**Kick-off: sealed six-axis robot arm for hot, dirty work**

Our dealers keep losing foundry and brickworks jobs because standard arms choke on grit and cook beside the furnace. We need a floor-standing six-axis industrial robot arm that lifts castings and bricks in those shops. Plan for 300 a year.

**Work**
- Payload 50 kg. The load's centre may lie 150 mm ahead of the tool flange and 100 mm off its axis.
- Reach 2100 mm, to the nearest 10 mm, from the upright axis to the wrist centre.
- A full 360° turn about the upright axis, since stations stand all round.
- At least 90°/s on the three main axes and 200°/s on the three wrist axes.
- Repeatability ±0.1 mm.

**Surroundings**
- Abrasive dust, water spray, radiant heat and air up to 45 °C. IP65.

**Fit**
- Tool flange to ISO 9409-1-100-6-M8.
- Existing foundation plates take four M20 bolts on a 490 mm square.
- The fixed base, with its connectors but without the mating plugs, stays inside a 700 mm square.
- Total mass under 650 kg, so that dealers' usual lifting gear will do.
- The drives sit in a separate cabinet on 400 V three-phase.

**Safety and service**
- If the control fails at full load and speed, the three main axes must still come to rest at the ends of their travel. Damage must stay within parts that a fitter can change on site.
- A dealer's fitter must be able to change any motor without dismantling the arm.

We machine, fabricate, paint and assemble in our own works. Regional suppliers cover electronics, forgings, plastics, castings of most kinds, extrusions, heat treatment, gear cutting, rubber and plating.

# The design

### What 50 kg does to each axis

The payload weighs 490 N. I put the flange face 225 mm ahead of the wrist centre, so the load's centre lies √(375² + 100²) = 388 mm from it. That is 490 × 0.388 = 190 N m on J5, and on J4 when the wrist is bent square. The wrist's own parts add an estimated 10 to 20 N m. J6 sees 490 × 0.1 = 49 N m.

At full stretch the load hangs 2.26 m from the shoulder axis, or 1110 N m. The links add an estimated 1900, so J2 must hold about 3010 N m. J3 must hold about 1150.

### One arm beside the shoulder

The links are 220 mm forward to J2, 850 mm to J3, then 210 up and 1005 along. The wrist centre reaches 220 + 850 + √(1005² + 210²) = 2097 mm.

A parallel linkage would keep the J3 motor low, but it puts more pivots out in the grit. Carrying that 21 kg motor at the elbow costs only 21 × 9.81 × 0.85 = 175 N m on J2, so it rides there. A forked lower arm needs a second sealed bearing at each joint, and its far cheek would stand where the shoulder motor goes. I choose a single hollow arm, cranked so that the forearm stays in the robot's middle plane.

### Wrist motors kept away from the heat

Motors in the wrist would need leads across J4 and would sit beside the hot workpiece. The three 1 kW motors therefore stand behind the elbow and drive through three nested shafts. No cable passes J4. The price is more gear pairs, and drives that are coupled: turning J4 also turns J5 and J6, so the controller must compensate.

### Torque, axis by axis

Cycloidal reducers carry each link on their own main bearings and have little backlash. Ratings below allow 0.8 efficiency per reducer and 0.98 per gear pair.

- **J1:** 4.4 kW motor, 128:1 in all, 1960 N m rated and 4900 peak. With an estimated 700 kg m² at full stretch, reaching 90°/s in 0.4 s takes about 2750 N m.
- **J2:** the same motor at 141:1 gives 28 × 141 × 0.8 = 3158 N m; the reducer allows 3136. By estimate that holds 3010 without a balancer. The elbow's reducer size, good for 1600, would fail here. The brake holds 43 × 141 = 6060 N m.
- **J3:** 2.9 kW at 125:1. The reducer's 1600 N m is the limit, against 1150.
- **J4:** 3.2 × 33 × 69/25 × 0.8 × 0.98 = 228 N m against about 210. Its bearings take 1160 N m of tilt; the payload brings about 310.
- **J5:** 245 N m against about 210.
- **J6:** 130 N m against 49.

### Leads through a full turn

With a solid reducer on J1 the leads would run round the outside, and half a turn at the turntable's rim pays out π × 0.248 = 0.78 m of cable in the dirt. A hollow reducer lets seven leads climb a tube of 57 mm bore, with 54 mm bushes at its ends. The J1 motor moves 140 mm off the axis and drives through a 30:110 gear pair.

Clamp blocks hold both ends of the twisting leads. The shortest has 1.03 m between them, so it twists 180/1.03 = 175° a metre. The low base forces bends of about five diameters, so this cable must be bought for that duty.

From the turntable one 45 mm aluminised sleeve runs over the shoulder, through the hollow arm and over the elbow. Clamps give each loop its own fixed length.

### A stop that allows 360°

The turntable's lug is 36 mm wide and a fixed horn would be 28 mm. Meeting at about 208 mm radius, they would cost nearly 9° at each end. So the horn is on a slider that moves 39 mm each way before it meets a steel tube.

An overrun brings an estimated 2.5 kJ. A 32 × 2.5 mm tube in S235 yields at π × 29.5 × 2.5 × 235 = 54 kN; held over 48 mm, that absorbs 2.6 kJ. The drive's own peak, 4900/0.208 = 24 kN, leaves it whole. A fitter replaces the tube with one M8 screw. J2 and J3 stop on pegs, against a buffer or through polyurethane sleeves.

### Iron below, aluminium above

Base, turntable and lower arm are ductile iron, because their mass sits low or near J2. From the elbow outward the cast bodies are A356 aluminium. The forearm tube is Ø110 with a 10 mm wall at its slimmest. The payload's 350 N m there, over 72 cm³, makes 5 MPa, so stiffness and room for the shafts set its size.

At 300 a year these bodies are sand-cast, with draft, cored hollows and machining stock only on their seats. Die-casting tools for pieces this large have too few parts to serve. Hoods are 2 mm sheet and brackets 3 mm, laser-cut and bent where they need it. Spur gears are turned, hobbed and case-hardened; shafts are turned from 42CrMo4 and ground on their seats. The battery cover, with its seal groove and thin walls, is moulded in glass-filled nylon.

### Keeping grit out and grease in

O-rings seal the reducer spigots, lip seals close the shafts and flat joints take liquid gasket. The hoods shed heat and dust but are not tight; the IP67 motors and plugs do the sealing. Motors, reducers, mitre gears, bearings, seals and connectors are bought.

### Building it and changing a motor

The turntable goes onto the base with its reducer, then come the shoulder drive, lower arm, elbow, forearm with its nested shafts, wrist, harness and hoods. The wrist is built aside and slides onto two splines. Shims behind the mitre gears set their backlash.

Every motor leaves with its gear through its own opening: the Ø64 J1 pinion through 74 mm, the Ø40.5 wrist pinions through 70 mm. The hoods are slotted, so they come off over the motors' leads. The elbow motor's hood also carries the harness connector, whose inner plug is first pulled through a hatch. For J2 and J3 the arm must be propped first, and for the wrist axes the tool, since the brake leaves with the motor.

### Check against the brief

- **Payload and load centre:** to be tested; by estimate only about 4% is in hand on J2 and 8% on J4, too little to show that they suffice. The links must be weighed and the motors' ratings at 45 °C under the hoods worked in; a shortfall needs a larger drive.
- **Reach:** met, 2097 mm, which rounds to 2100.
- **Full turn:** met, ±180°; the slider must give 32 mm there and has 39.
- **Speed:** met; the slowest main axis makes 110°/s against 90, at 2585 of its motor's 3500 rpm, and the slowest wrist axis 240°/s against 200, at 4096 of 5000.
- **Repeatability, IP65, heat at 45 °C:** to be tested.
- **Tool flange, floor bolts, 400 V supply:** met, with six M8 on a 100 mm circle, four M20 on a 490 mm square and 400 V motors.
- **Base size:** met, 570 mm wide and about 603 deep over the battery cover, against 700.
- **Mass:** not yet shown; by estimate about 600 kg: 592 for the pieces and the rest for leads and sleeve. Only 8% more would still pass, so the strengthened parts must be weighed, and metal taken out elsewhere if they exceed it.
- **Stopping after a control failure:** not yet met on any of the three main axes; all are to be tested. The J1 tube has at best about 5% in hand, and only with the drive already cut: still pushing at its peak, it would add up to 24 × 0.048 = 1.2 kJ, more than the tube can take. Its wall must grow until crush tests show 2.5 + 1.2 = 3.7 kJ, and lug, slider and abutments must be checked for the greater force. On J2 the payload alone brings ½ × 50 × (2.26 × 1.92)² = 470 J; what buffer, sleeves and pegs have to take on J2 and J3, with the drives still pushing, must be worked out and the parts sized to it.
- **Motor change:** met; all six come out with the arm in one piece.

Some weak spots stay open. With the arm leaning 50° back, the wrist motors' hood meets the J1 hood 40° before the end of J3's travel, so the controller limits the two axes together. If the control fails there, J2 or J3 drives the hoods together before its stop, so the lug on the elbow that stops J3 must be widened until the hoods can't meet; how far has to be worked out, and it costs some travel to the rear. The far forward end of J2 is usable only on a pedestal: on the floor the elbow lands before J2 meets its stop, so the buffer that stops J2 must move forward and up until the elbow clears the floor. The harness sleeve bends to under three of its own diameters in its loops; its leads need a bending test, and wider loops if they fail it. The wrist motors' gears run at up to 8 m/s with unground teeth, so noise needs checking. The elbow's upper rib carries the forearm in tension, at an estimated 107 MPa at J3's peak torque; that too must be tested. A crack there would drop the forearm with its load, and sand-cast A356 has a fatigue strength of only about 60 MPa, even in T6. The rib must be thickened until it bears a lifetime of such peaks; each kilogram takes about 9 N m from J2's reserve.

### Overruns and the elbow rib are still open

The model that follows doesn't yet have the stronger J1 tube, the wider elbow lug, the moved buffer or the thicker rib. All four hold up its release, as do the stop sums for J2 and J3.

design.py (build123d, millimetres) builds the pieces and their assembly, and ends with product, the parts list, where each made piece names the folder of its shop programs. Its other words: bodies: what moves as one, the first standing still; joins: how the copies of a body hold; joints: a tree, each at 0 in the pose drawn; stops: copies that meet at the end of a range; loops: pins that close a linkage; couples: gears, screws, belts and cables; cables: drawn only; order: each copy with the way it comes from, and how far; show: about six seconds of the product at work; stands: false if it is held, hung or bolted down; mounted: what a wall, door or bench holds; part_of: the larger machine; yearly: how many are made in a year; spec: the ratings, loads, sizes and flows of such a product; drives: what moves each axis; tools: tool points with their payload; tolerances: datums, sizes and fits that matter, by piece. Part 1 of 5:

FILE: design.py
"""Six-axis industrial robot: 50 kg payload, 2100 mm reach, sealed version with hoods over all motors."""
import functools
import math
from collections import defaultdict, namedtuple
from dataclasses import dataclass

from build123d import *


X, Y, Z = Vector(1, 0, 0), Vector(0, 1, 0), Vector(0, 0, 1)

# ---------------------------------------------------------------- axes
# Every link has x forward, y along the pitch axes toward the lower arm's side, z up.
J2_FORWARD, J2_HEIGHT = 220, 523
ARM_LENGTH = 850
J4_HEIGHT, FOREARM_LENGTH = 210, 1005
FLANGE_FACE = 225
TURN, LEAN, RISE = 53, 50, 26

TURNTABLE = Rot(0, 0, -90 - TURN)
ARM = TURNTABLE * Pos(J2_FORWARD, 0, J2_HEIGHT) * Rot(0, -LEAN, 0)
ELBOW = ARM * Pos(0, 0, ARM_LENGTH) * Rot(0, LEAN - RISE, 0)
FOREARM = ELBOW * Pos(0, 0, J4_HEIGHT)
WRIST = FOREARM * Pos(FOREARM_LENGTH, 0, 0)

# Axes as planes: z runs along the axis, and angles count from the plane's x.
UPRIGHT = Plane.XY
ALONG = Plane((0, 0, 0), Y, X)
ACROSS = Plane((0, 0, 0), X, Y)
FAR_SIDE = Plane((0, 0, 0), -X, -Y)
SHOULDER = Plane((J2_FORWARD, 0, J2_HEIGHT), X, Y)
ARM_TIP = Plane((0, 0, ARM_LENGTH), X, Y)
BARREL = Plane((0, 0, J4_HEIGHT), Y, X)

# ---------------------------------------------------------------- shop sizes
STOCK = 3  # machining allowance on castings
DRAFT, LEAST_DRAFT = 1.2, 1.05  # on cast faces that look square
LEAD_IN = 0.8
SLOT_PLAY = 1  # at each end of a dowel's slot
TIGHT, FIRM, SNUG, EASY = 0.02, 0.015, 0.01, 0.05  # press fit, seat for a gear and a small bearing, light press of a bearing ring, sliding fit
HOOD_T, BRACKET_T, PANEL_T = 2, 3, 5
CLINCH = {4: (5.4, 7.9, 2), 6: (8.7, 11, 4)}  # self-clinching nuts: hole, body, height
PITCH = {3: 0.5, 4: 0.7, 5: 0.8, 6: 1, 8: 1.25, 10: 1.5, 12: 1.75, 16: 2, 20: 2.5}
CLEARANCE = {3: 3.4, 4: 4.5, 5: 5.5, 6: 6.6, 8: 9, 10: 11, 12: 13.5, 16: 17.5, 20: 22}
HEAD = {3: (5.5, 2.5), 4: (7, 3), 5: (8.5, 4), 6: (10, 5), 8: (13, 6), 10: (16, 8), 12: (18, 10), 16: (24, 14), 20: (30, 17)}  # ISO 4762: head, key
KEY = {4: (4, 2.5, 1.8), 5: (5, 3, 2.3), 6: (6, 3.5, 2.8), 10: (8, 5, 3.3)}  # DIN 6885 by width: height, depth in shaft, depth in hub
BEARINGS = {"6001": (12, 28, 8), "6901": (12, 24, 6), "6801": (12, 21, 5), "6803": (17, 26, 5), "6906": (30, 47, 9), "6008": (40, 68, 15),
            "6011": (55, 90, 18), "6813": (65, 85, 10), "6816": (80, 100, 10), "6902": (15, 28, 7), "6905": (25, 42, 9)}
OPEN_BEARINGS, REDUCER_BEARINGS = ("6001", "6901"), {5: "6905", 6: "6902"}  # the others are sealed and greased for life
# Both rings of the small thin bearings are pressed, and a gear is pressed over the seat of one 6901 and one 6906: they take a larger clearance
BEARING_CLASS = {"6801": "C3", "6803": "C3", "6901": "C4", "6906": "C4"}  # ISO 5753
FLOAT = 0.5  # behind the outer ring of a bearing that does not locate its shaft
SEALS = {(17, 23): 3, (40, 47): 4, (45, 68): 8, (50, 72): 8, (60, 85): 8, (65, 80): 8}  # shaft, seat: width
SHIM, SHIMS = 0.5, {12: 18, 20: 28, 35: 45, 55: 68}  # DIN 988, chosen at assembly: behind every mitre gear for 0.1 mm of backlash, in the neck for END_FLOAT
END_FLOAT = 0.1  # of the J5 wrist shaft, between the neck's shoulder and the pilot of the J4 reducer, and of the cross shafts in their cartridges
CORD, GROOVE_DEPTH, GROOVE_WIDTH = 3, 2.4, 4  # O-rings on the reducers' spigots
HOSE_D, LINER_D, CLAMP_PITCH, CLAMP_W, SPACER_H = 45, 50, 66, 28, 18
# The clamp blocks at both ends of the leads that twist with J1
# Their ways: J1 power, J2 power, the trunks for wrist power, J3 power and the encoders of J3 to J6, J2 encoder, J1 encoder.
BLOCK, BLOCK_PITCH = (122, 20, 24), 108
BLOCK_WAYS = [(-39, 15), (-22, 15), (-5.5, 14), (10, 13), (24.5, 12), (35.5, 6), (43.5, 6)]  # place, lead
BULKHEAD_HOLE, GROMMET_HOLE, GROMMET_SLOT = 50.5, 44, 26
YELLOW, GREY, BLACK = "#f7b500 paint", "#c3c9d4 paint", "black paint"


def evenly(count, first=0):
    return tuple(first + 360 * k / count for k in range(count))


def in_threes(first, *spread):
    """Angles of three equal groups of bolts, as on the output of a cycloidal reducer."""
    return [middle + side * a for middle in evenly(3, first) for a in spread for side in (-1, 1)]


def polar(r, angle):
    return r * math.cos(math.radians(angle)), r * math.sin(math.radians(angle))


def ring(axis, level, circle):
    """The points of a bolt circle about an axis, at a level along it."""
    return [axis.from_local_coords((*polar(circle.d / 2, a), level)) for a in circle.angles]


def on(axis, level):
    return axis.from_local_coords((0, 0, level))


Bolts = namedtuple("Bolts", "m d angles")  # thread or pin, circle, angles
Motor = namedtuple("Motor", "frame corners flange length bolts pilot shaft reach key plug")

# ---------------------------------------------------------------- motors
BIG_MOTOR = Motor(180, 230, 18, 265, Bolts(12, 200, evenly(4, 45)), 114.3, 35, 79, 10, 26)  # J1, J2: 4.4 kW
ELBOW_MOTOR = BIG_MOTOR._replace(length=225)  # J3: 2.9 kW
WRIST_MOTOR = Motor(80, 104, 8, 165, Bolts(6, 90, evenly(4, 45)), 70, 19, 40, 6, 18)  # J4 to J6: 1 kW
MOTOR_PILOT_H, MOTOR_SHOULDER_H = 3, 4
ENCODER_PLUG = 18

# ---------------------------------------------------------------- base and J1 (heights above the floor)
PLATE, PLATE_CORNER, PLATE_LOW, PLATE_TOP = 570, 40, 6, 24
PAD, PAD_TOP, FLOOR_PITCH = 112, 38, 490
BASE_PARTING = 15
CONE_FOOT, CONE_SHOULDER, CONE_BLEND, BASE_WALL = (262, 28), (168, 122), 30, 12  # points are radius, height
BASE_NECK_D, BASE_TOP, BASE_CEILING = 284, 144, 114
BOX_W, BOX_TOP, BOX_START, BOX_FACE = 344, 132, 70, 282  # connector box
WINDOW, WINDOW_Z = (300, 68), 77
PANEL, PANEL_SCREWS = (336, 98), [(x, z) for x in (-160, 160) for z in (-41, 41)]
BOARD_CORNER, BOARD_HOLE, CELLS, CELL_PEGS = 2, 3.2, [(-14, y) for y in (11, -11)], ((2.75, 6), (49.25, -6))  # holders for AA cells, Keystone 2460
SOCKET_X, SOCKET_HOLE, SOCKET_PITCH = (-110, -48), 40, 40
BOARD, BOARD_X, BOARD_PITCH, STANDOFF_H = (104, 62, 1.6), 81, (96, 54), 8
LID_X, LID_ROOM, LID_WALL, LID_FLANGE, LID_PITCH, GLAND_X = 70, (138, 66, 28), 3, (160, 86, 5), (150, 76), 14  # cover of the battery board
EARTH_AT, NIPPLE_AT, J1_GREASE_R = (-142, 120), (142, 120), 42
FLOOR_PINS = [(x * 195, y * 245) for x in (-1, 1) for y in (-1, 1)]  # dowel holes in the pads
EYE_BOLTS = [(y, x) for x, y in FLOOR_PINS]  # M16 threads by which the folded robot is slung, with room to turn eyes to DIN 580
BASE_BLOCK, BOX_WEB_T, BOX_WEB_Z = (0, 195), 20, 107  # the lower clamp block hangs under a web across box and tower
# The stop of J1 slides, so that the axis has a little more than a full turn. The turntable's lug pushes a slider against one of two mild steel tubes.
TOWER_HALF, TOWER_Y, TOWER_TOP, TOWER_R, TOWER_SLAB = 171, (170, 274), 214, 177, 22  # TOWER_R: its face toward the reducer
SLIDER_Y, SLIDER_TRAVEL, SLIDER_PLAY, STOP_TOP = 223, 39, 0.3, 285
SLIDER_HORN, HORN_CORNER, SLIDER_FOOT, SLIDER_CORNER = (28, 54), 2, (72, 64, 10), 11
CRUSH_D, CRUSH_WALL, CRUSH_LENGTH, CRUSH_FLOOR, CRUSH_STROKE, CRUSH_AXIS = 32, 2.5, 68, 8, 48, (234, 268)  # axis: y, z
ABUTMENT_X, ABUTMENT_T, ABUTMENT_Y = SLIDER_TRAVEL + SLIDER_HORN[0] / 2 + CRUSH_LENGTH + CRUSH_FLOOR, 34, (200, 270)
WAY_HALF, SLIDER_SOLE = SLIDER_TRAVEL + CRUSH_STROKE + SLIDER_FOOT[0] / 2, TOWER_TOP - SLIDER_FOOT[2] - SLIDER_PLAY
GUIDE_T, GUIDE_SCREWS = 12, [(x, SLIDER_Y + y) for x in (-110, -45, 45, 110) for y in (-40, 40)]

J1_FOOT, J1_CARRIER_D, J1_CARRIER_TOP, J1_HOLLOW = 140, 260, 250, 100
CABLE_TUBE_D, CABLE_TUBE_BORE, CABLE_WAY = 61, 57, 54  # its foot, its bore, and that of its bushes, which every plug passes beside the leads
J1_RING_D, J1_RING, J1_SPIGOT_D, J1_SPIGOT_TOP = 347, (153, 237), 284, 255
J1_CASE_BOLTS, J1_CARRIER_BOLTS, J1_PIN = Bolts(16, 316, evenly(8)), Bolts(16, 190, evenly(9)), Bolts(10, 190, [20])
J1_MODULE, J1_TEETH, J1_RATIO = 2, (30, 110), 34.86  # 128 to 1 in all
J1_GEAR_Z, J1_GEAR_BOLTS = (284, 306), Bolts(8, 116, evenly(6))
J1_BEARING_Z, J1_SEAL_Z, J1_SEAL = 311, 324, (65, 80)
J1_SEAL_BOSS = ((64, 322), (39, 352))  # radius, height: the cone that carries the seats of seal and bearing outside the tub
J1_MOTOR_ANGLE, J1_MOTOR_FACE = 240, 365
J1_MOTOR_BOSS_D, J1_PINION_WAY, MOTOR_POST_D = 134, 74, 28  # the boss is cored to a thin wall; the posts take the screws of the large motors
J1_MOTOR = Plane((*polar(J1_MODULE * sum(J1_TEETH) / 2, J1_MOTOR_ANGLE), 0), X, Z)

# ---------------------------------------------------------------- turntable and J2
RING_D, DISC_D, DISC_Z, DISC_FLAT = 384, 496, (302, 327), 216
GEAR_ROOM_D, GEAR_ROOM_Z = 352, (281, 311)
TUB_X, TUB_Y, TUB_TOP, TUB_WALL, DECK = (-185, 82), (-235, 20), 485, 10, 324
DRUM_D, DRUM_Y, DRUM_TAPER, DRUM_FOOT = 372, (-148, 36), 3, (88, 232)
GUSSET, GUSSET_Y = [(-180, 315), (-237, 315), (-237, 391), (-180, 462)], -4
BUFFER_AT, BUFFER_D, BUFFER_H = (240, 21, 315), 40, 26
STRIKER_LUG, LUG_SCREW_AT = (220, 18), (204, 0, 262)  # the lug whose flanks meet the stop of J1: reach, half width; the screw blanks a thread under it
REAR_STOP_X, REAR_STOP_Z = (-12, 70), (404, 444)  # lug that stops J2 backward
TURNTABLE_BLOCK, HARNESS_BRACKET_SCREWS = (0, 640), [(x, 473) for x in (-125, -60, 10)]
PLUG_WINDOW = ((-96, -44), (483, 540))  # in the harness bracket: the power plug of J1 is drawn back into it
DISC_SCREWS = [(80, 195), (52, 205)]  # they blank the holes for a transport bracket
J2_MOTOR_FACE = DRUM_Y[0] + 2
Reducer = namedtuple("Reducer", "back flange front face spigot d ring core output case_bolts output_bolts pin plug motor_face ratio")
J2 = Reducer(-39, (-5, 25), 40, 86, 284, 325, 284, 240, 264, Bolts(12, 304, evenly(16)),
             [Bolts(10, 236, in_threes(27, 6.5, 19.5, 32.5)), Bolts(16, 178, in_threes(27, 10.5))], Bolts(10, 200, [207]), Bolts(10, 230, [87]),
             J2_MOTOR_FACE, 141)

# ---------------------------------------------------------------- lower arm (z along it, y outward)
ARM_HUB_R, ARM_WAIST, ARM_TIP_R, ARM_TAPER = 175, (100, 520), 128, 2.8
ARM_INSIDE, ARM_CRANK, ARM_CRANK_Z = 42, 115, (235, 430)
ARM_OUTSIDE = [(120, -190), (126, -100), (155, 0), (221, 145), (250, 230), (270, 350), (274, 480), (259, 640), (238, 750), (216, 840), (199, 910), (184, 990)]  # y, z
ARM_WALL, ARM_EDGE = 10, 7
ARM_RECESSES = ((0, 304, 116), (ARM_LENGTH, 216, 162))  # z, diameter, floor
ELBOW_WINDOW = (120, 160)  # width and sill; it is 67 high, so the sleeve goes through with the 60 mm flange of its connector
ARM_PADS, ARM_PAD, ARM_PAD_H, ARM_PAD_PITCH, ARM_PAD_BLEND = (230, 640), (120, 34), 9, 35, 6
# Stop pegs on the inner face. They meet their stops 1 to 4 degrees beyond the ends of the ranges.
PEG_D, PEG_H, PEG_SPIGOT, PEG_SLEEVE_D = 36, 17, (28, 16), 46
J2_PEGS, J3_PEGS, J3_PEG_Y = [(110, 179), polar(216, 102)], [polar(160, a) for a in (-76, -114)], 117  # forward, backward
SHOULDER_PLATE, SHOULDER_PLATE_Z, SHOULDER_POSTS, SHOULDER_CLAMP_Z = (106, 122), 79, [(x, z) for x in (-43, 43) for z in (32, 72)], 126
ELBOW_PLATE, ELBOW_PLATE_Z = (100, 88), ARM_LENGTH - 14

# ---------------------------------------------------------------- elbow and J3
BOSS_D, BOSS_Y = 268, (-45, 108)
J3 = Reducer(32, (78, 98), 104, 136, 202, 238, 202, 176, 190, Bolts(10, 222, evenly(24, 7.5)),
             [Bolts(10, 158, in_threes(51, 7.5, 22.5))], Bolts(10, 130, [231]), Bolts(10, 158, [351]), BOSS_Y[0] + 2, 125)
STOP_LUG_R, STOP_LUG_ANGLES, STOP_LUG_Y = 172, (10, 50), 111
RIB_ROOT, RIB_BLEND, CHEEK_CORNER = (94, 173), 30, 6  # the cheek's upper rib carries the forearm in tension and blends into the gear room
CHEEK = [(0, 0), (15, 128), RIB_ROOT, (RIB_ROOT[0], 200), (198, 200), (205, 60), (130, -95), (90, -80)]  # x, z
CHEEK_HOLLOW = [(20, 10), (26, 120), (118, 172), (186, 172), (192, 62), (126, -74)]
CHEEK_Y, CHEEK_RIB_Y, ELBOW_WALL = 74, 96, 11
CHEEK_RIB_RUN = [(CHEEK_RIB_Y - 1, [(194, 70), (201, 70), (196, 190), (188, 190)]),  # the front rib rises and runs out on the barrel: y, section
                 (113, [(190, 180), (194, 180), (194, 189), (190, 189)])]
BARREL_D, BARREL_FACE, BARREL_BORE = 236, 245, 196
GEARBOX_X, GEARBOX_ROOM_X = (100, 198), (118, 187)
GEARBOX_LOBES = [(43, 81, 67), (-40, 100, 71), (-124, 66, 75)]  # y, z from the J4 axis, radius
GEARBOX_EAR, GEARBOX_EAR_X = [(70, 81, 39), (80, 136, 30), (10, 130, 42)], 125  # it carries the joint face round the J6 motor's bore, and a screw
# The spur gears behind the elbow. The J4 motor meshes with its wheel; those of J5 and J6 stand further out and drive through an idler.
WRIST_MODULE, PINION_TEETH, IDLER_TEETH, IDLER_W, OUTER_MOTOR_R = 1.5, 25, 58, 14, 122
Stage = namedtuple("Stage", "wheel angle teeth_x idler")  # idler: the side of the motor on which it stands
STAGES = {4: Stage(69, 107, (130, 140), 0), 5: Stage(32, 147, (118, 128), 1), 6: Stage(26, 60, (100.5, 116), -1)}


def centres(*teeth):
    return WRIST_MODULE * sum(teeth) / 2


def idler_angle(stage):
    inner, outer = centres(stage.wheel, IDLER_TEETH), centres(IDLER_TEETH, PINION_TEETH)
    return stage.angle + stage.idler * math.degrees(math.acos((inner ** 2 + OUTER_MOTOR_R ** 2 - outer ** 2) / (2 * inner * OUTER_MOTOR_R)))


MOTOR_AT = {j: polar(OUTER_MOTOR_R if s.idler else centres(s.wheel, PINION_TEETH), s.angle) for j, s in STAGES.items()}  # y, z from the J4 axis
IDLER_AT = {j: polar(centres(s.wheel, IDLER_TEETH), idler_angle(s)) for j, s in STAGES.items() if s.idler}
MOTOR_PLATE_X = (85, 100)
PLATE_FACE, PLATE_FACE_AT = (340, 248, 100), (-45, 285)  # the facing for the motor plate and its middle, y and z; its wide corners spare the rib
MOTOR_PLATE_SCREWS = [(80, 0), (99, 57), (84, 153), (20, 153), (-60, 120), (-152, 85), (-140, 8), (-104, -30), (25, -33)]
MOTOR_PLATE_PINS = [(56, -16), (-160, 45)]
TOP_BRACKET_X, TOP_BRACKET_Y, TOP_BRACKET_Z, TOP_BRACKET_SCREWS = (212, 310), (-86, 36), 388, [(-24, 350), (14, 350)]
TOP_CLAMP = (266, -5)
GUIDE_AT = (241, -138, 142)  # a pin beside the forearm's root, to which a tool's lines can be tied

# ---------------------------------------------------------------- forearm and J4 (x from the elbow)
ROOT_D, ROOT_X, ROOT_BOLTS, ROOT_PIN = 238, (BARREL_FACE, 262), Bolts(8, 216, evenly(16)), Bolts(6, 216, evenly(2, -11.25))
ROOT_PLAY = 0.25  # the spigot leads in; one dowel locates in a hole, the other in a slot
TUBE = [(264, 97), (278, 94), (296, 85), (320, 72), (352, 63), (400, 59), (520, 57), (678, 55)]  # x, radius
TUBE_WALL = 10
COLLAR_D, COLLAR_X, COLLAR_BORE = 154, (697, 735), (124, 705)
J4_BEARING_X, J4_BEARING_SCREWS = 200, Bolts(5, 101, evenly(3, 90))  # their washers hold the outer ring
J4_FLANGE_X, J4_SEAM, J4_FACE, J4_OUTPUT_D, J4_PILOT_H, J4_RATIO = 757, 772, 800, 130, 4, 33
J4_CASE_BOLTS, J4_OUTPUT_BOLTS = Bolts(6, 141, evenly(12, 15)), Bolts(6, 116, evenly(12, 15))
J4_PIN = Bolts(6, J4_OUTPUT_BOLTS.d, [90])  # the pilot centres the wrist, the dowel gives its zero and the screws carry the torque
TUBE_LUGS = (365, 600)  # tapped for a tool's cable clips
ZERO_Y, ZERO_SPAN, ZERO_PITCH, ZERO_X = 78, 88, 68, 710

# ---------------------------------------------------------------- wrist (from the wrist centre)
NECK_BACK, NECK_FLANGE_T, NECK_D, NECK_COLLAR_D = J4_FACE - FOREARM_LENGTH, 15, 98, 102
NECK_BEARINGS = (NECK_BACK + J4_PILOT_H + SHIM + END_FLOAT, -81)
KNUCKLE_D, KNUCKLE_Y, KNUCKLE_DISC_D = 108, (-46, 56), 180
KNUCKLE_STEP, KNUCKLE_BLEND = (63, -23), 8  # the collar between disc and knuckle: radius, y
MITRE_WAY = (65, -60)  # the bore through the bearing shoulder, which the driving mitre gear of J5 passes
J5_CARRIER_D, J5_CARRIER, J5_SPIGOT_D, J5_FLANGE_D, J5_FLANGE, J5_RATIO = 118, (42, 108), 136, 159, (86, 100), 80
J5_CASE_BOLTS, J5_CARRIER_BOLTS = Bolts(6, 148, evenly(16)), Bolts(10, 90, in_threes(180, 15))
FAR_CHEEK_D, FAR_CHEEK_Y, FAR_BOSS_D, FAR_WEB_Y = 202, -50, 170, -56
NEAR_CHEEK_Y, GEAR_FLOOR, COVER_Y, COVER_R, COVER_EDGE = 58, 77, (100, 128), (64, 52), 17
SPUR_MODULE, SPUR_TEETH, SPUR_Y = 1.5, 34, (92, 104)  # three gears under the oblong cover
IDLER_X = SPUR_MODULE * SPUR_TEETH
STUD_PILOT, STUD_H = (10, 3), 14
LAST_X = 2 * IDLER_X
CARTRIDGE_BOLTS = Bolts(5, 56, evenly(4, 45))
COVER_SEAT, COVER_PLUG_X, COVER_JACK = 114, -34, polar(46, -22)
COVER_SCREWS = [*(polar(56, a) for a in (90, 135, 180, 225, 270)), (IDLER_X, 50), (IDLER_X, -50), *((LAST_X + polar(44, a)[0], polar(44, a)[1])
    for a in (-90, -45, 0, 45, 90))]
HEAD_W, HEAD_CORNER, HEAD_X = 144, 40, (131, 168)
J6_BACK, J6_SPIGOT_D, J6_FLANGE_X, J6_FACE, J6_OUTPUT_D, J6_RATIO = 141, 124, 178, 205, 112, 57
J6_CASE_BOLTS = Bolts(6, 154, [a + side * 9 for a in evenly(4, 45) for side in (-1, 1)])
J6_PIN = Bolts(6, 78, [15])
# Tool face to ISO 9409-1-100-6-M8
TOOL_THREADS, TOOL_PINS, TOOL_BOLTS = Bolts(8, 100, evenly(6)), Bolts(8, 100, [90, 270]), Bolts(6, 100, [30, 150, 210, 330])
MITRE_MODULE, SMALL_MITRE, LARGE_MITRE, MITRE_BACK = 2, 20, 30, 34
MITRE_FACE, MITRE_ROOT = {SMALL_MITRE: 8, LARGE_MITRE: 10}, 1.6 * MITRE_MODULE  # width of the teeth; rim of the blank under the pitch cone

# ---------------------------------------------------------------- hoods and brackets
J1_HOOD_BACK, J1_HOOD_Z, J1_HOOD_SLOPE = -189, (462, 742), ((172, 742), (225, 634))
J1_HOOD_SCREWS, J1_HOOD_NEAR_SCREWS, J1_BULKHEAD = [(-150, 473), (-25, 473)], [(-170, 510), (-25, 473)], (-28, 552)
J2_HOOD_X, J2_HOOD_Z, J2_HOOD_END, J2_GROMMET = (85, 345), (353, 630), -420, (-195, 580)
J2_HOOD_SCREWS = [(J2_FORWARD + x, z) for z in (J2_HOOD_Z[1] + 13, J2_HOOD_Z[0] - 13) for x in (-25, 25)]
J3_HOOD_HALF, J3_HOOD_Z, J3_HOOD_BEVEL, J3_HOOD_END = 142, (-107, 112), (42, 60), -360
J3_HOOD_STEP_Y, J3_HOOD_STEP_Z, J3_BULKHEAD, J3_GROMMET = (-282, -140), 170, (100, -245), (62, -88)
HATCH_AT, HATCH, HATCH_PITCH, HATCH_HOLE = (-204, 106), 112, 96, 80  # in the front of the J3 hood
J3_HOOD_DRAIN = (65, -97)  # blanked by a screw
J3_HOOD_SCREWS = [(-90, J3_HOOD_Z[1] + 13), (30, J3_HOOD_Z[1] + 13), (-45, J3_HOOD_Z[0] - 13), (45, J3_HOOD_Z[0] - 13)]
WRIST_HOOD_BACK, WRIST_HOOD_Y, WRIST_HOOD_Z, WRIST_HOOD_SCREWS = -152, (-202, 108), (230, 425), (250, 398)
WRIST_HOOD_BLANK = (78, WRIST_HOOD_SCREWS[1])  # a thread in the near side for a cable clip, blanked by a screw
WRIST_GROMMET = (50, -170)
TAB = 23
STAY_X, STAY_Z, STAY_SCREWS, STAY_CLAMP, TIE_PITCH = (-334, -192), (390, 456), [(-200, 401), (-217, 401)], (-290, 423), (28, 52)
SHELF_X, SHELF_Y, SHELF_SEAT, SHELF_POSTS, SHELF_CLAMP = (-215, -70), (135, 235), 321, [(-85, 194), (-112, 208), (-132, 165)], (-172, 182, 30)
SHELF_TAB = (-160, 223)  # behind it the lip ends, and the shelf is narrower


# ================================================================ features
@dataclass
class Pocket:
    """A machined face or bore: its floor lies at the points and looks along way, and it is clear up to height.
    size is a diameter, or (length, width, corner radius) with the length along x_dir. mouth: where a fitting bore has its lead-in."""
    name: str
    points: list
    way: Vector
    size: object
    height: float
    fit: bool = False
    mouth: float = 0
    x_dir: Vector = X

    def cut(self):
        for point in self.points:
            if isinstance(self.size, tuple):
                with BuildSketch(Plane(point, self.x_dir, self.way)) as face:
                    RectangleRounded(*self.size)
                extrude(face.sketch, self.height, mode=Mode.SUBTRACT)
                continue
            r = self.size / 2
            lead = [(r, self.mouth - LEAD_IN), (r + LEAD_IN, self.mouth)] if self.mouth else []
            top = [(r + LEAD_IN, self.mouth + 0.5), (0, self.mouth + 0.5)] if self.mouth else [(r, self.height), (0, self.height)]
            turn(Plane(point, z_dir=self.way), [(0, 0), (r, 0), *lead, *top], Mode.SUBTRACT)


@dataclass
class BackFace:
    """A machined face that looks away from the spindle, which comes from way: a ring round a collar, clear for a depth behind its point."""
    name: str
    points: list
    way: Vector
    collar: float
    d: float
    depth: float

    def cut(self):
        for point in self.points:
            turn(Plane(point, z_dir=self.way), [(self.collar / 2, 0), (self.d / 2, 0), (self.d / 2, -self.depth), (self.collar / 2, -self.depth)], Mode.SUBTRACT)


@dataclass
class Holes:
    """Holes from the points against way. thread: the tapped length; spot: (diameter, height) of the counterbore above the points."""
    name: str
    points: list
    way: Vector
    d: float
    depth: float
    thread: float = 0
    spot: tuple = None
    reamed: bool = False
    pitch: float = None

    @property
    def lead(self):
        return (self.pitch or PITCH[self.d]) if self.thread else 0

    @property
    def drill(self):
        return round(self.d - self.lead + 0.01, 1)

    def cut(self):
        r, core = self.d / 2, self.drill / 2
        top = [(0, self.spot[1]), (self.spot[0] / 2, self.spot[1]), (self.spot[0] / 2, 0), (r, 0)] if self.spot else [(0, 1), (r, 1)]
        foot = [(r, -self.thread), (core, -self.thread), (core, -self.depth)] if 0 < self.thread < self.depth else [(r, -self.depth)]
        with BuildPart(mode=Mode.PRIVATE) as tool:
            turn(UPRIGHT, [*top, *foot, (0, -self.depth)])
        with Locations(*(Plane(p, z_dir=self.way) for p in self.points)):
            add(tool.part, mode=Mode.SUBTRACT)

    def threads(self):
        return [{"male": False, "d": self.d, "pitch": self.lead, "from": list(Vector(p)), "to": list(Vector(p) - self.way * self.thread)}
                for p in self.points if self.thread]


@dataclass
class DowelSlot:
    """A slot against way, as wide as its dowel (H7). It points at the pilot or dowel that locates the piece, so it sets the angle and nothing else."""
    name: str
    points: list
    way: Vector
    d: float
    depth: float
    toward: Vector

    @property
    def plane(self):
        return Plane(self.points[0], self.toward - self.points[0], self.way)

    def cut(self):
        prism(slot(self.plane.offset(1), (-SLOT_PLAY, 0), (SLOT_PLAY, 0), self.d), -self.way, self.depth + 1, mode=Mode.SUBTRACT)


def tapped(name, points, way, m, length, **more):
    return Holes(name, points, way, m, length + 3 * PITCH[m], length, **more)


def tapped_through(name, points, way, m, length, **more):
    return Holes(name, points, way, m, length, length, **more)


def plain(name, points, way, m, length, sunk=0):
    """Clearance holes for a screw, with a counterbore or spot face of that height."""
    return Holes(name, points, way, CLEARANCE[m], length, spot=(HEAD[m][0] + 1.5, sunk) if sunk else None)


def pinned(name, points, way, d, depth):
    return Holes(name, points, way, d, depth, reamed=True)


def radial_slot(name, axis, level, pin, way, depth):
    """The slot for the one dowel beside a pilot."""
    return DowelSlot(name, ring(axis, level, pin), way, pin.m, depth, on(axis, level))


def hole_and_slot(name, points, way, d, depth, slot_depth):
    """What takes a pair of dowels."""
    return [pinned(f"{name} hole", points[:1], way, d, depth), DowelSlot(f"{name} slot", points[1:], way, d, slot_depth, points[0])]


def zero_mark(point, way):
    """One of two dimples that face each other across a joint at its zero. They find the motor's turn; its encoder knows the rest."""
    return Holes("zero mark", [Vector(point)], Vector(way), 3, 1.5)


def seat(name, point, way, d, depth, lead=True):
    """A fitting bore with its floor at point."""
    return Pocket(name, [point], way, d, depth + 0.5, fit=True, mouth=depth if lead else 0)


def cut(features):
    for feature in features:
        feature.cut()


# ================================================================ sketches and bodies
def outline(plane, points, radius=0):
    with BuildSketch(plane) as sketch:
        with BuildLine():
            Polyline(*points, close=True)
        make_face()
        if sketch.face().normal_at().Z < 0:
            add(-sketch.face(), mode=Mode.REPLACE)
        if radius:
            fillet(sketch.vertices(), radius)
    return sketch.sketch


def oblong(plane, u, v, radius=0):
    return outline(plane, [(u[0], v[0]), (u[1], v[0]), (u[1], v[1]), (u[0], v[1])], radius)


def slot(plane, start, end, width):
    with BuildSketch(plane) as sketch:
        SlotCenterPoint((Vector(start) + Vector(end)) / 2, end, width)
    return sketch.sketch


def disc(plane, d, centre=(0, 0)):
    with BuildSketch(plane) as sketch:
        with Locations(centre):
            Circle(d / 2)
    return sketch.sketch


def belt(plane, circles):
    """The outline of a belt round circles (u, v, r), listed anticlockwise."""
    normals = [math.degrees(math.atan2(b[1] - a[1], b[0] - a[0]) - math.acos((a[2] - b[2]) / math.dist(a[:2], b[:2])))
               for a, b in zip(circles, circles[1:] + circles[:1])]
    rim = lambda c, angle: Vector(c[:2]) + Vector(polar(c[2], angle))
    with BuildSketch(plane) as sketch:
        with BuildLine():
            for k, circle in enumerate(circles):
                start, sweep = normals[k - 1], (normals[k] - normals[k - 1]) % 360
                ThreePointArc(*(rim(circle, start + sweep * f) for f in (0, 0.5, 1)))
                Line(rim(circle, normals[k]), rim(circles[(k + 1) % len(circles)], normals[k]))
        make_face()
    return sketch.sketch


def side(y):
    """The plane at y, with sketch axes x and z."""
    return Plane.XZ.offset(-y)


def front(x):
    """The plane at x, with sketch axes y and z."""
    return Plane.YZ.offset(x)


def level(z):
    return Plane.XY.offset(z)


def turn(axis, points, mode=Mode.ADD, blends=()):
    """Revolves (radius, level) points about an axis. blends: (index of a point, radius)."""
    with BuildSketch(Plane(axis.origin, axis.x_dir, -axis.y_dir), mode=Mode.PRIVATE) as section:
        Polygon(*points, align=None)
        for k, radius in blends:
            fillet(section.vertices().sort_by_distance(points[k])[0], radius)
    revolve(section.sketch, Axis(axis.origin, axis.z_dir), mode=mode)


def rod(axis, d, start, end, mode=Mode.ADD):
    turn(axis, [(0, start), (d / 2, start), (d / 2, end), (0, end)], mode)


def prism(sketch, way, length, taper=0, mode=Mode.ADD):
    face = sketch.face()
    extrude(face if face.normal_at().dot(way) > 0 else -face, length, taper=taper, mode=mode)


def drafted(sketch, pull, below, above, taper=DRAFT, mode=Mode.ADD):
    """A body that tapers both ways from its sketch, which lies on the parting."""
    with BuildPart(mode=Mode.PRIVATE) as halves:
        prism(sketch, pull, above, taper)
        prism(sketch, -pull, below, taper)
    add(halves.part, mode=mode)


def bent(plane, path, t):
    """The section of a sheet that follows a centre line, with an inside radius of one thickness at each bend."""
    points = [Vector(p) for p in path]
    ways = [(b - a).normalized() for a, b in zip(points, points[1:])]
    normals = [Vector(-w.Y, w.X) for w in (ways[0], *ways, ways[-1])]
    shifts = [(a + b) * (t / 2 / (1 + a.dot(b))) for a, b in zip(normals, normals[1:])]
    left, right = [p + s for p, s in zip(points, shifts)], [p - s for p, s in zip(points, shifts)]
    with BuildSketch(plane) as sketch:
        Polygon(*right, *left[::-1], align=None)
        for k in range(1, len(points) - 1):
            inner, outer = (left[k], right[k]) if ways[k - 1].cross(ways[k]).Z > 0 else (right[k], left[k])
            fillet(sketch.vertices().sort_by_distance(inner)[0], t)
            fillet(sketch.vertices().sort_by_distance(outer)[0], 2 * t)
    return sketch.sketch


# ================================================================ turned pieces and gears
@dataclass
class Turned:
    """A round piece from level start: steps of (diameter, level at which it ends), outside and inside. Every edge is chamfered."""
    start: float
    outside: list
    inside: list = None
    keys: tuple = ()  # key seats: (width, length, level of the middle)
    edge: float = 0.5
    neck: tuple = None  # where a hob runs out: (diameter, from, to), with round corners
    undercut: tuple = None  # where a broach runs out in the bore: (diameter, from, to)

    @property
    def end(self):
        return self.outside[-1][1]

    def contour(self, inner=False):
        """(radius, level) points of the outside or the bore, from start to end."""
        steps, way = (self.inside or [(0, self.end)], -1) if inner else (self.outside, 1)
        points, z = [], self.start
        for k, (d, to) in enumerate(steps):
            r = d / 2
            drops = [(r - steps[n][0] / 2) * way if 0 <= n < len(steps) else math.inf for n in (k - 1, k + 1)]
            first, last = (min(self.edge, drop / 2) if drop > 0 and d else 0 for drop in drops)
            points += [(r - way * first, z), (r, z + first)] if first else [(r, z)]
            points += [(r, to - last), (r - way * last, to)] if last else [(r, to)]
            z = to
        return points

    def diameter(self, at):
        return next(d for d, to in self.outside if at < to)

    def build(self):
        inside = self.contour(inner=True)
        while len(inside) > 2 and inside[0][0] == inside[1][0] == inside[2][0]:
            inside.pop(0)
        turn(UPRIGHT, self.contour() + inside[::-1])
        if self.neck:
            d, start, end = self.neck
            turn(UPRIGHT, [(d / 2, start), (d, start), (d, end), (d / 2, end)], Mode.SUBTRACT, blends=[(0, NECK_CORNER), (3, NECK_CORNER)])
        if self.undercut:
            rod(UPRIGHT, *self.undercut, Mode.SUBTRACT)
        for width, length, at in self.keys:
            ends = (length - width) / 2
            prism(slot(front(round(self.diameter(at)) / 2 - KEY[width][1]), (0, at - ends), (0, at + ends), width - TIGHT), X, width, mode=Mode.SUBTRACT)  # P9


NECK_CORNER = 2
Splines = namedtuple("Splines", "module teeth face")
Gear = namedtuple("Gear", "module teeth face blank key")  # face: the levels between which it has teeth; key: width of its keyway
BACKLASH, SPLINE_PLAY = 0.05, 0.03  # taken off a tooth of a gear; added to a tooth space of a splined bore


def flank(module, teeth, r, backlash=BACKLASH):
    """Half the angle that an involute tooth covers at radius r, in degrees."""
    pitch, pressure = module * teeth / 2, math.radians(20)
    involute = lambda a: math.tan(a) - a
    return math.degrees((math.pi * module / 2 - backlash) / (2 * pitch) + involute(pressure) - involute(math.acos(min(pitch * math.cos(pressure) / r, 1))))


def tooth_gaps(plane, module, teeth):
    """The gaps of a spur gear that has a tooth on the plane's x."""
    pitch, half = module * teeth / 2, 180 / teeth
    radii = (pitch - module, pitch, pitch + 1.1 * module)
    foot = half - flank(module, teeth, radii[0]) - math.degrees(0.2 * module / pitch)
    with BuildSketch(mode=Mode.PRIVATE) as gap:
        with BuildLine():
            low, high = (ThreePointArc(*(polar(r, way * (half - flank(module, teeth, r))) for r in radii)) for way in (-1, 1))
            Polyline(low @ 0, polar(pitch - 1.25 * module, -foot), polar(pitch - 1.25 * module, foot), high @ 0)
            Polyline(low @ 1, (pitch + 2 * module, 0), high @ 1)
        make_face()
    with BuildSketch(plane) as gaps:
        with PolarLocations(0, teeth, half):
            add(gap.sketch)
    return gaps.sketch


def spline_bore(splines):
    """The outline of the broach for a splined bore, which has a tooth space on x."""
    module, teeth, _ = splines
    radii = [module * (teeth / 2 + k) for k in (-0.9, -0.25, 0.4, 1.15)]
    return [polar(r, middle + way * flank(module, teeth, r, -SPLINE_PLAY)) for middle in evenly(teeth) for way in (-1, 1) for r in radii[::-way]]


def keyway(bore, width, start, end):
    prism(oblong(level(start), (0, bore / 2 + KEY[width][2]), (-width / 2, width / 2)), Z, end - start, mode=Mode.SUBTRACT)


def meshing(turned, teeth, toward, mate):
    """The angle at which a gear of mate teeth stands in mesh, in the direction toward, with one that stands at turned."""
    return toward + 180 + 180 / mate - (turned - toward) * teeth / mate


# ================================================================ base
CORNERS = [(x, y) for x in (-1, 1) for y in (-1, 1)]


def base_room():
    """Open to the floor; the connector box opens into it."""
    (foot, low), (shoulder, high) = CONE_FOOT, CONE_SHOULDER
    inset = BASE_WALL * math.sqrt(2)
    ceiling = BASE_CEILING - STOCK
    with BuildPart() as room:
        turn(UPRIGHT, [(0, -STOCK), (foot - inset + 1, -STOCK), (foot - inset, low), (shoulder - inset + high - ceiling, ceiling), (0, ceiling)],
             blends=[(2, 20), (3, 20)])
        prism(oblong(level(-STOCK), (-WINDOW[0] / 2 - 9, WINDOW[0] / 2 + 9), (BOX_START + BASE_WALL, BOX_FACE - 16), 15), Z, BOX_TOP - BASE_WALL + STOCK, 2)
        rod(UPRIGHT, BASE_NECK_D + 6, ceiling, BOX_TOP, Mode.SUBTRACT)
        with BuildPart():
            prism(oblong(level(ceiling), (-WINDOW[0] / 2 - 3, WINDOW[0] / 2 + 3), (TOWER_Y[0] + BASE_WALL, TOWER_Y[1] - BASE_WALL - 1), 15), Z,
                  TOWER_TOP - TOWER_SLAB - ceiling)
            rod(UPRIGHT, 2 * (TOWER_R + BASE_WALL), ceiling, TOWER_TOP, Mode.SUBTRACT)
        rod(UPRIGHT, CABLE_TUBE_D - 2 * STOCK, ceiling - 1, BASE_TOP + 2 * STOCK)
        prism(oblong(side(BOX_FACE - 25), (-WINDOW[0] / 2, WINDOW[0] / 2), (WINDOW_Z - WINDOW[1] / 2, WINDOW_Z + WINDOW[1] / 2), 6), Y, 35)
        prism(oblong(level(BOX_WEB_Z - 2), (-BOX_WEB_T / 2, BOX_WEB_T / 2), (BASE_BLOCK[1] - BLOCK[0] / 2 - 3, BOX_FACE - 14), 4), Z, TOWER_TOP - BOX_WEB_Z,
              mode=Mode.SUBTRACT)
    return room.part


@functools.cache
def base_skin():
    half = PLATE / 2
    with BuildPart() as skin:
        drafted(oblong(level(BASE_PARTING), (-half + 2, half - 2), (-half + 2, half - 2), PLATE_CORNER), Z, BASE_PARTING - PLATE_LOW, PLATE_TOP - BASE_PARTING, 3)
        for x, y in CORNERS:
            with BuildSketch(level(BASE_PARTING), mode=Mode.PRIVATE) as pad:
                with Locations((x * (half - PAD / 2), y * (half - PAD / 2))):
                    Rectangle(PAD, PAD)
                fillet(pad.vertices().sort_by_distance((0, 0))[-1], PLATE_CORNER)
            drafted(pad.sketch, Z, BASE_PARTING + STOCK, PAD_TOP + 1.5 - BASE_PARTING, 2)
        top, neck = BASE_TOP + STOCK, BASE_NECK_D / 2
        toe = sum(CONE_FOOT) - PLATE_TOP - 0.5  # where the cone flares into the plate
        turn(UPRIGHT, [(0, BASE_PARTING), (toe + 13, BASE_PARTING), (toe + 13, PLATE_TOP - 1), (toe, PLATE_TOP + 0.5), CONE_SHOULDER,
                       (neck + 1, CONE_SHOULDER[1] + 11), (neck, top), (0, top)], blends=[(3, CONE_BLEND), (4, CONE_BLEND), (5, 4)])
        with BuildPart():
            prism(oblong(level(BASE_PARTING), (-BOX_W / 2 - 4, BOX_W / 2 + 4), (BOX_START, BOX_FACE + STOCK + 3), 8), Z, BOX_TOP - BASE_PARTING, 1.5)
        with BuildPart():
            prism(oblong(level(BOX_TOP - 1), (-TOWER_HALF, TOWER_HALF), TOWER_Y, 8), Z, TOWER_TOP + STOCK + 1 - BOX_TOP, 1.5)
            turn(UPRIGHT, [(0, BOX_TOP - 1), (TOWER_R, BOX_TOP - 1), (TOWER_R + 2, TOWER_TOP + STOCK), (0, TOWER_TOP + STOCK)], Mode.SUBTRACT)
            prism(oblong(level(TOWER_TOP + STOCK), (ABUTMENT_X - STOCK - 2, ABUTMENT_X + ABUTMENT_T + STOCK + 2), ABUTMENT_Y, 8), Z,
                  STOP_TOP - TOWER_TOP - STOCK, 1.5)
            split(bisect_by=Plane.YZ)
            mirror(about=Plane.YZ)
    return skin.part


FLOOR_BOLTS = [Vector(x * FLOOR_PITCH / 2, y * FLOOR_PITCH / 2, PAD_TOP) for x, y in CORNERS]
GREASE_INLET = Holes("grease inlet", [Vector(0, J1_GREASE_R, BASE_CEILING)], -Z, 10, J1_FOOT - BASE_CEILING + 8, 10, spot=(18, STOCK + 1), pitch=1)
NIPPLE_THREAD = tapped_through("grease nipple", [Vector(*NIPPLE_AT, BOX_TOP - 1.5)], Z, 10, BASE_WALL, pitch=1, spot=(18, 2.5))
EARTH_THREAD = tapped_through("earth bolt", [Vector(*EARTH_AT, BOX_TOP - 1.5)], Z, 8, BASE_WALL, spot=(18, 2.5))  # its spot face stays bare
BASE_BLOCK_THREADS = tapped("clamp block screws", [Vector(BASE_BLOCK[0], BASE_BLOCK[1] + y * BLOCK_PITCH / 2, BOX_WEB_Z) for y in (-1, 1)], -Z, 6, 12, spot=(16, 3))
GUIDE_THREADS = tapped("stop guide screws", [Vector(x, y, TOWER_TOP) for x, y in GUIDE_SCREWS], Z, 8, 15)
CRUSH_SCREWS = [plain("crush tube screw", [Vector(x * (ABUTMENT_X + ABUTMENT_T), *CRUSH_AXIS)], X * x, 8, ABUTMENT_T + 1) for x in (-1, 1)]
ABUTMENT_FACES = [Vector(x * at, CRUSH_AXIS[0], CRUSH_AXIS[1] - CRUSH_D / 2 - 6) for x in (-1, 1) for at in (ABUTMENT_X - 15, ABUTMENT_X + ABUTMENT_T + 15)]
BASE_FEATURES = [
    Pocket("feet", [Vector(x, y) * (PLATE - PAD) / 2 for x, y in CORNERS], -Z, (PAD + 24, PAD + 24, 12), STOCK + 1),
    plain("carrier bolts", ring(UPRIGHT, BASE_CEILING, J1_CARRIER_BOLTS), -Z, 16, J1_FOOT - BASE_CEILING + 8, sunk=STOCK + 1),
    Pocket("top face", [on(UPRIGHT, BASE_TOP)], Z, BASE_NECK_D + 10, STOCK + 1),
    seat("reducer seat", on(UPRIGHT, J1_FOOT), Z, J1_CARRIER_D, BASE_TOP - J1_FOOT),
    seat("cable tube seat", on(UPRIGHT, BASE_CEILING - STOCK - 1), Z, CABLE_TUBE_D, J1_FOOT - BASE_CEILING + STOCK + 1),
    radial_slot("reducer dowel slot", UPRIGHT, J1_FOOT, J1_PIN, Z, 12),
    Holes("floor bolts", FLOOR_BOLTS, Z, CLEARANCE[20], PAD_TOP + 1, spot=(42, 2.5)),
    tapped_through("eye bolts", [Vector(x, y, PAD_TOP) for x, y in EYE_BOLTS], Z, 16, PAD_TOP + 1, spot=(36, 2.5)),
    Pocket("abutment faces", ABUTMENT_FACES, Z, (30, ABUTMENT_Y[1] - ABUTMENT_Y[0] + 26, 12), STOP_TOP + 1 - ABUTMENT_FACES[0].Z),
    Pocket("tower top", [Vector(0, sum(TOWER_Y) / 2, TOWER_TOP)], Z, (2 * WAY_HALF, TOWER_Y[1] - TOWER_Y[0] + 24, 12), STOCK + 1),
    Pocket("way of the stop", [Vector(0, SLIDER_Y, SLIDER_SOLE)], Z, (2 * WAY_HALF, SLIDER_FOOT[1] + SLIDER_PLAY, SLIDER_CORNER),
           SLIDER_FOOT[2] + 1),
    GREASE_INLET, NIPPLE_THREAD, EARTH_THREAD, BASE_BLOCK_THREADS, GUIDE_THREADS,
    *(Pocket("connector face", [Vector(0, BOX_FACE + 15, BOX_TOP / 2) - way], way, (BOX_W + 30, 30, 12), BOX_TOP / 2 + 2) for way in (-Z, Z)),
]
PANEL_THREADS = tapped("connector plate screws", [Vector(x, BOX_FACE, WINDOW_Z + z) for x, z in PANEL_SCREWS], Y, 5, 10)
BASE_DOWELS = Holes("floor dowels", [Vector(x, y, PAD_TOP + 2) for x, y in FLOOR_PINS], Z, 8, PAD_TOP + 2 + STOCK)
# these also hold the casting on the table
BASE_VENTS = Holes("leak holes", ring(UPRIGHT, BASE_TOP + STOCK, Bolts(8, 236, evenly(9, 20))), Z, 8, BASE_TOP - BASE_CEILING + 2 * STOCK + 1)


def make_base():
    with BuildPart() as base:
        add(base_skin())
        add(base_room(), mode=Mode.SUBTRACT)
        cut([BASE_DOWELS, BASE_VENTS, *BASE_FEATURES, PANEL_THREADS, *CRUSH_SCREWS])
    return base.part


# ================================================================ turntable
def drum_outline(y, inset=0):
    """The shoulder drum and its foot on the disc."""
    foot = DISC_Z[0] + 20
    return belt(side(y), [(J2_FORWARD, J2_HEIGHT, DRUM_D / 2 - inset), (DRUM_FOOT[0], foot + 2, 20), (DRUM_FOOT[1] - 10, foot + 2, 20)])


def reducer_room(axis, reducer, far, rim, d):
    """The cored way through a joint's housing: motor wall with its bosses, grease room, and the reducer's bores before machining."""
    wall, step, mouth = far + 20, reducer.back - 8, rim + 2 * STOCK
    with BuildPart() as room:
        turn(axis, [(0, far - 4), (26, far - 4), (26, far + 23), (39, far + 23), (42, wall), (d / 2, wall), (d / 2, step), (reducer.spigot / 2 - STOCK, step),
                    (reducer.spigot / 2 - STOCK, reducer.flange[0] + STOCK), (reducer.d / 2 - 1, reducer.flange[0] + STOCK),
                    (reducer.d / 2 - 1, mouth), (0, mouth)], blends=[(5, 8), (6, 5)])
        for point in ring(axis, wall - 1, BIG_MOTOR.bolts):
            rod(Plane(point, X, Y), MOTOR_POST_D, 0, 15, Mode.SUBTRACT)
    return room.part

def reducer_seats(axis, reducer, d, far, rim):
    face, shoulder = reducer.motor_face, reducer.flange[0]
    return [
        Pocket("rim", [on(axis, rim)], Y, d + 10, STOCK + 1),
        Pocket("flange recess", [on(axis, shoulder)], Y, reducer.d + 4, rim - shoulder + 1),
        seat("reducer seat", on(axis, reducer.back - 9), Y, reducer.spigot, shoulder - reducer.back + 9),
        tapped("reducer bolts", ring(axis, shoulder, reducer.case_bolts), Y, reducer.case_bolts.m, 24),
        Pocket("motor face", [on(axis, face)], -Y, BIG_MOTOR.corners + 4, face - far + 1),
        seat("motor pilot", on(axis, face + MOTOR_PILOT_H + 1), -Y, BIG_MOTOR.pilot, MOTOR_PILOT_H + 1),
        seat("seal seat", on(axis, face + 15), -Y, 72, 14 - MOTOR_PILOT_H),
        Pocket("input way", [on(axis, far + 24)], -Y, 58, 9),
        tapped("motor screws", ring(axis, face, BIG_MOTOR.bolts), -Y, 12, 21),
    ]


@functools.cache
def turntable_skin():
    with BuildPart() as skin:
        with BuildPart():
            rod(UPRIGHT, DISC_D, DISC_Z[0] - 1, DISC_Z[1] + 1)
            drafted(oblong(side(0), (-DISC_D, DISC_FLAT), DISC_Z), Y, DISC_D / 2 + 1, DISC_D / 2 + 1, LEAST_DRAFT, Mode.INTERSECT)
        turn(UPRIGHT, [(0, J1_RING[1] - STOCK), (RING_D / 2, J1_RING[1] - STOCK), (RING_D / 2, DISC_Z[0] - 4), (RING_D / 2 + 9, DISC_Z[0] + 5),
                       (0, DISC_Z[0] + 5)], blends=[(2, 6)])
        drafted(drum_outline(0), Y, -DRUM_Y[0], DRUM_Y[1] + STOCK, DRUM_TAPER)
        prism(outline(side(0), [(BUFFER_AT[0] - 2, 290), (320, 290), (320, 345), (BUFFER_AT[0] - 2, BUFFER_AT[2] + BUFFER_D / 2 + 1)]), Y,
              DRUM_Y[1] + 10, -DRAFT, Mode.SUBTRACT)
        drafted(oblong(side(0), TUB_X, (DISC_Z[0] + 2, TUB_TOP)), Y, -TUB_Y[0], TUB_Y[1], LEAST_DRAFT)
        turn(UPRIGHT, [(0, J1_SEAL_BOSS[0][1]), *J1_SEAL_BOSS, (J1_SEAL_BOSS[1][0], 400), (12, 444), (0, 444)], blends=[(2, 20), (3, 20)])  # round the cable way
        drafted(outline(side(0), GUSSET), Y, -GUSSET_Y, TUB_Y[1], 2)
        drafted(oblong(side(0), (180, BUFFER_AT[0]), (BUFFER_AT[2] - 24, BUFFER_AT[2] + 26), 3), Y, 6, DRUM_Y[1] + 4)
        drafted(oblong(side(0), (180, STRIKER_LUG[0]), (LUG_SCREW_AT[2] - 1.5, DISC_Z[0] + 4)), Y, STRIKER_LUG[1], STRIKER_LUG[1], 3)
        prism(oblong(side(TUB_Y[1] - 2), REAR_STOP_X, REAR_STOP_Z, 4), Y, DRUM_Y[1] + 3 - TUB_Y[1], LEAST_DRAFT)
    return skin.part


@functools.cache
def turntable_rooms():
    """The gear room of J1 with the tub for its motor, and the drum."""
    low, high = GEAR_ROOM_Z
    with BuildPart() as tub:
        prism(oblong(level(DECK), (TUB_X[0] + TUB_WALL + 2, TUB_X[1] - TUB_WALL - 2), (TUB_Y[0] + TUB_WALL, TUB_Y[1] - TUB_WALL), 16), Z, TUB_TOP - DECK + 6)
        fillet(tub.edges().group_by(Axis.Z)[0], 6)
        prism(drum_outline(TUB_Y[1], 4), -Y, TUB_Y[1] - DRUM_Y[0], mode=Mode.SUBTRACT)
        prism(oblong(side(DRUM_Y[0] + 20), (40, 122), (DECK, DECK + 40), 12), Y, TUB_Y[1] - TUB_WALL - DRUM_Y[0] - 22)  # hollows the drum's foot
        rod(UPRIGHT, 118, DECK - 1, J1_SEAL_Z + 16, Mode.SUBTRACT)
        rod(J1_MOTOR, J1_MOTOR_BOSS_D, DECK - 1, J1_MOTOR_FACE + STOCK, Mode.SUBTRACT)
        for point in ring(J1_MOTOR, 0, BIG_MOTOR.bolts):
            rod(Plane(point, X, Z), MOTOR_POST_D, DECK - 1, J1_MOTOR_FACE + STOCK, Mode.SUBTRACT)
        mouth = J1_SPIGOT_D / 2 - STOCK
        turn(UPRIGHT, [(0, J1_RING[1] - 2 * STOCK), (mouth, J1_RING[1] - 2 * STOCK), (mouth, low), (GEAR_ROOM_D / 2, low), (GEAR_ROOM_D / 2, high),
                       (J1_SEAL[0] / 2 + STOCK, high), (J1_SEAL[0] / 2 + STOCK, J1_SEAL_Z + 18), (32, J1_SEAL_Z + 24), (32, 398), (8, 436), (0, 436)], blends=[(3, 3), (4, 3)])
        rod(J1_MOTOR, J1_PINION_WAY, low + 1, DECK + 1)
        cored, top = BIG_MOTOR.pilot / 2 - STOCK, J1_MOTOR_FACE + 2 * STOCK
        turn(J1_MOTOR, [(0, DECK), (cored, DECK), (cored, top), (0, top)], blends=[(1, 4)])
    return tub.part, reducer_room(SHOULDER, J2, *DRUM_Y, 328)


TURNTABLE_FEATURES = [
    *reducer_seats(SHOULDER, J2, DRUM_D - 6, *DRUM_Y),
    tapped_through("hood screws, near", [Vector(x, TUB_Y[1], z) for x, z in J1_HOOD_NEAR_SCREWS[1:]], Y, 6, TUB_WALL + 1),
    tapped_through("harness bracket screws", [Vector(x, TUB_Y[1], z) for x, z in HARNESS_BRACKET_SCREWS], Y, 6, TUB_WALL + 1),
    tapped_through("stay screws", [Vector(x, TUB_Y[1], z) for x, z in STAY_SCREWS], Y, 6, TUB_Y[1] - GUSSET_Y + 1),
    tapped_through("hood screws, far", [Vector(x, TUB_Y[0], z) for x, z in J1_HOOD_SCREWS], -Y, 6, TUB_WALL + 1),
    tapped("shoulder hood screws", [Vector(x, DRUM_Y[0], z) for x, z in J2_HOOD_SCREWS], -Y, 6, 11),
    Pocket("ring face", [on(UPRIGHT, J1_RING[1])], -Z, RING_D + 34, STOCK + 1),
    seat("reducer seat of J1", on(UPRIGHT, GEAR_ROOM_Z[0] + 1), -Z, J1_SPIGOT_D, GEAR_ROOM_Z[0] + 1 - J1_RING[1]),
    seat("bearing seat", on(UPRIGHT, J1_BEARING_Z + 10 + FLOAT), -Z, 100 - SNUG, 10 + FLOAT),
    Pocket("relief for the inner ring and the gear", [on(UPRIGHT, J1_SEAL_Z - 1)], -Z, 95, 2),
    seat("tube seal seat", on(UPRIGHT, J1_SEAL_Z + 8), -Z, J1_SEAL[1], 9, lead=False),
    tapped("reducer bolts of J1", ring(UPRIGHT, J1_RING[1], J1_CASE_BOLTS), -Z, 16, 30),
    tapped("lug screw", [Vector(LUG_SCREW_AT)], -Z, 12, 28, spot=(19.5, 3)),
    Pocket("motor face of J1", [on(J1_MOTOR, J1_MOTOR_FACE)], Z, 140, STOCK + 1),
    seat("motor pilot of J1", on(J1_MOTOR, J1_MOTOR_FACE - MOTOR_PILOT_H - 1), Z, BIG_MOTOR.pilot, MOTOR_PILOT_H + 1, lead=False),
    tapped("motor screws of J1", ring(J1_MOTOR, J1_MOTOR_FACE, BIG_MOTOR.bolts), Z, 12, 21, spot=(30, STOCK + 1)),
    tapped_through("shelf screws", [Vector(x, y, SHELF_SEAT) for x, y in SHELF_POSTS], Z, 6, 19, spot=(16, 4)),
    tapped_through("transport holes", [Vector(x, y, SHELF_SEAT) for x, y in DISC_SCREWS], Z, 8, 19, spot=(16, 4)),
    tapped_through("grease plug", [Vector(0, 2 - RING_D / 2, 290)], -Y, 10, 15, pitch=1, spot=(16, 3)),
    tapped_through("grease drain of J2", ring(SHOULDER, J2_MOTOR_FACE, Bolts(10, 296, [20])), -Y, 10, 21, pitch=1, spot=(16, 3)),
    Holes("water drain", [Vector(-30, TUB_Y[0], DECK + 6)], -Y, 8, TUB_WALL + 7),  # for what gets past the hood
]
BUFFER_STUD = tapped("buffer stud", [Vector(BUFFER_AT) - X * BUFFER_AT[1] * math.tan(math.radians(DRAFT))], Vector(polar(1, DRAFT)), 10, 20)
# with room to turn eyes to DIN 580; they also hold the casting on the table
TURNTABLE_EYES = tapped_through("eye bolts", [Vector(*polar(222, a), DISC_Z[1] + 1) for a in (57, 100, 195, 305)], Z, 10, DISC_Z[1] - DISC_Z[0] + 2)
TURNTABLE_MARKS = [zero_mark((-RING_D / 2, 0, J1_RING[1] + 6), -X), zero_mark((J2_FORWARD + DRUM_D / 2 - 1.5, DRUM_Y[1] - 6, J2_HEIGHT), X)]


def make_turntable():
    with BuildPart() as turntable:
        add(turntable_skin())
        add(turntable_rooms(), mode=Mode.SUBTRACT)
        cut([TURNTABLE_EYES, BUFFER_STUD, *TURNTABLE_MARKS, *TURNTABLE_FEATURES])
    return turntable.part


# ================================================================ lower arm
def arm_plan(y, inset):
    """The arm seen from the side: two hubs and a waist. It narrows outward."""
    inset += (y - ARM_INSIDE) * math.tan(math.radians(ARM_TAPER))
    hub, tip = ARM_HUB_R - inset, ARM_TIP_R + 3 - inset
    with BuildSketch(side(y)) as plan:
        with BuildLine():
            low = CenterArc((0, 0), hub, 165, 210)
            high = CenterArc((0, ARM_LENGTH), tip, -10, 200)
            flank = Spline(low @ 1, (ARM_WAIST[0] + 3 - inset, ARM_WAIST[1]), high @ 0, tangents=(low % 1, high % 0))
            mirror(flank, Plane.YZ)
        make_face()
    return plan.sketch


def arm_edge_view(x, inset, lift=0):
    """The arm seen from the front: an arched outer face and a cranked inner one. Both fall away from the middle for draft."""
    inset += abs(x) * math.tan(math.radians(LEAST_DRAFT))
    (_, low), (_, high) = ARM_OUTSIDE[0], ARM_OUTSIDE[-1]
    inside, crank = ARM_INSIDE - STOCK - 1 + inset, ARM_CRANK + inset
    with BuildSketch(front(x)) as view:
        with BuildLine():
            arch = Spline(*((y - inset + lift, z) for y, z in ARM_OUTSIDE))
            Polyline(arch @ 1, (crank, high), (crank, ARM_CRANK_Z[1]))
            Spline((crank, ARM_CRANK_Z[1]), (inside, ARM_CRANK_Z[0]), tangents=((0, -1), (0, -1)))
            Polyline((inside, ARM_CRANK_Z[0]), (inside, low), arch @ 0)
        make_face()
    return view.sketch


def arm_body(inset=0, lift=0):
    with BuildPart() as body:
        loft([arm_edge_view(x, inset, lift) for x in (-ARM_HUB_R - 10, 0, ARM_HUB_R + 10)], ruled=True)
        loft([arm_plan(y, inset) for y in (ARM_INSIDE - 10, 300)], ruled=True, mode=Mode.INTERSECT)
    return body.part


def arm_pad_plane(z):
    """Tangent to the outer face at z."""
    arch = Edge.make_spline([Vector(0, *p) for p in ARM_OUTSIDE])
    t = min((k / 2000 for k in range(2001)), key=lambda t: abs((arch @ t).Z - z))
    return Plane(arch @ t, X, (arch % t).cross(X))


ARM_PAD_PLANES = [arm_pad_plane(z) for z in ARM_PADS]
PEGS = [*(Vector(x, ARM_INSIDE, z) for x, z in J2_PEGS), *(Vector(x, J3_PEG_Y, ARM_LENGTH + z) for x, z in J3_PEGS)]
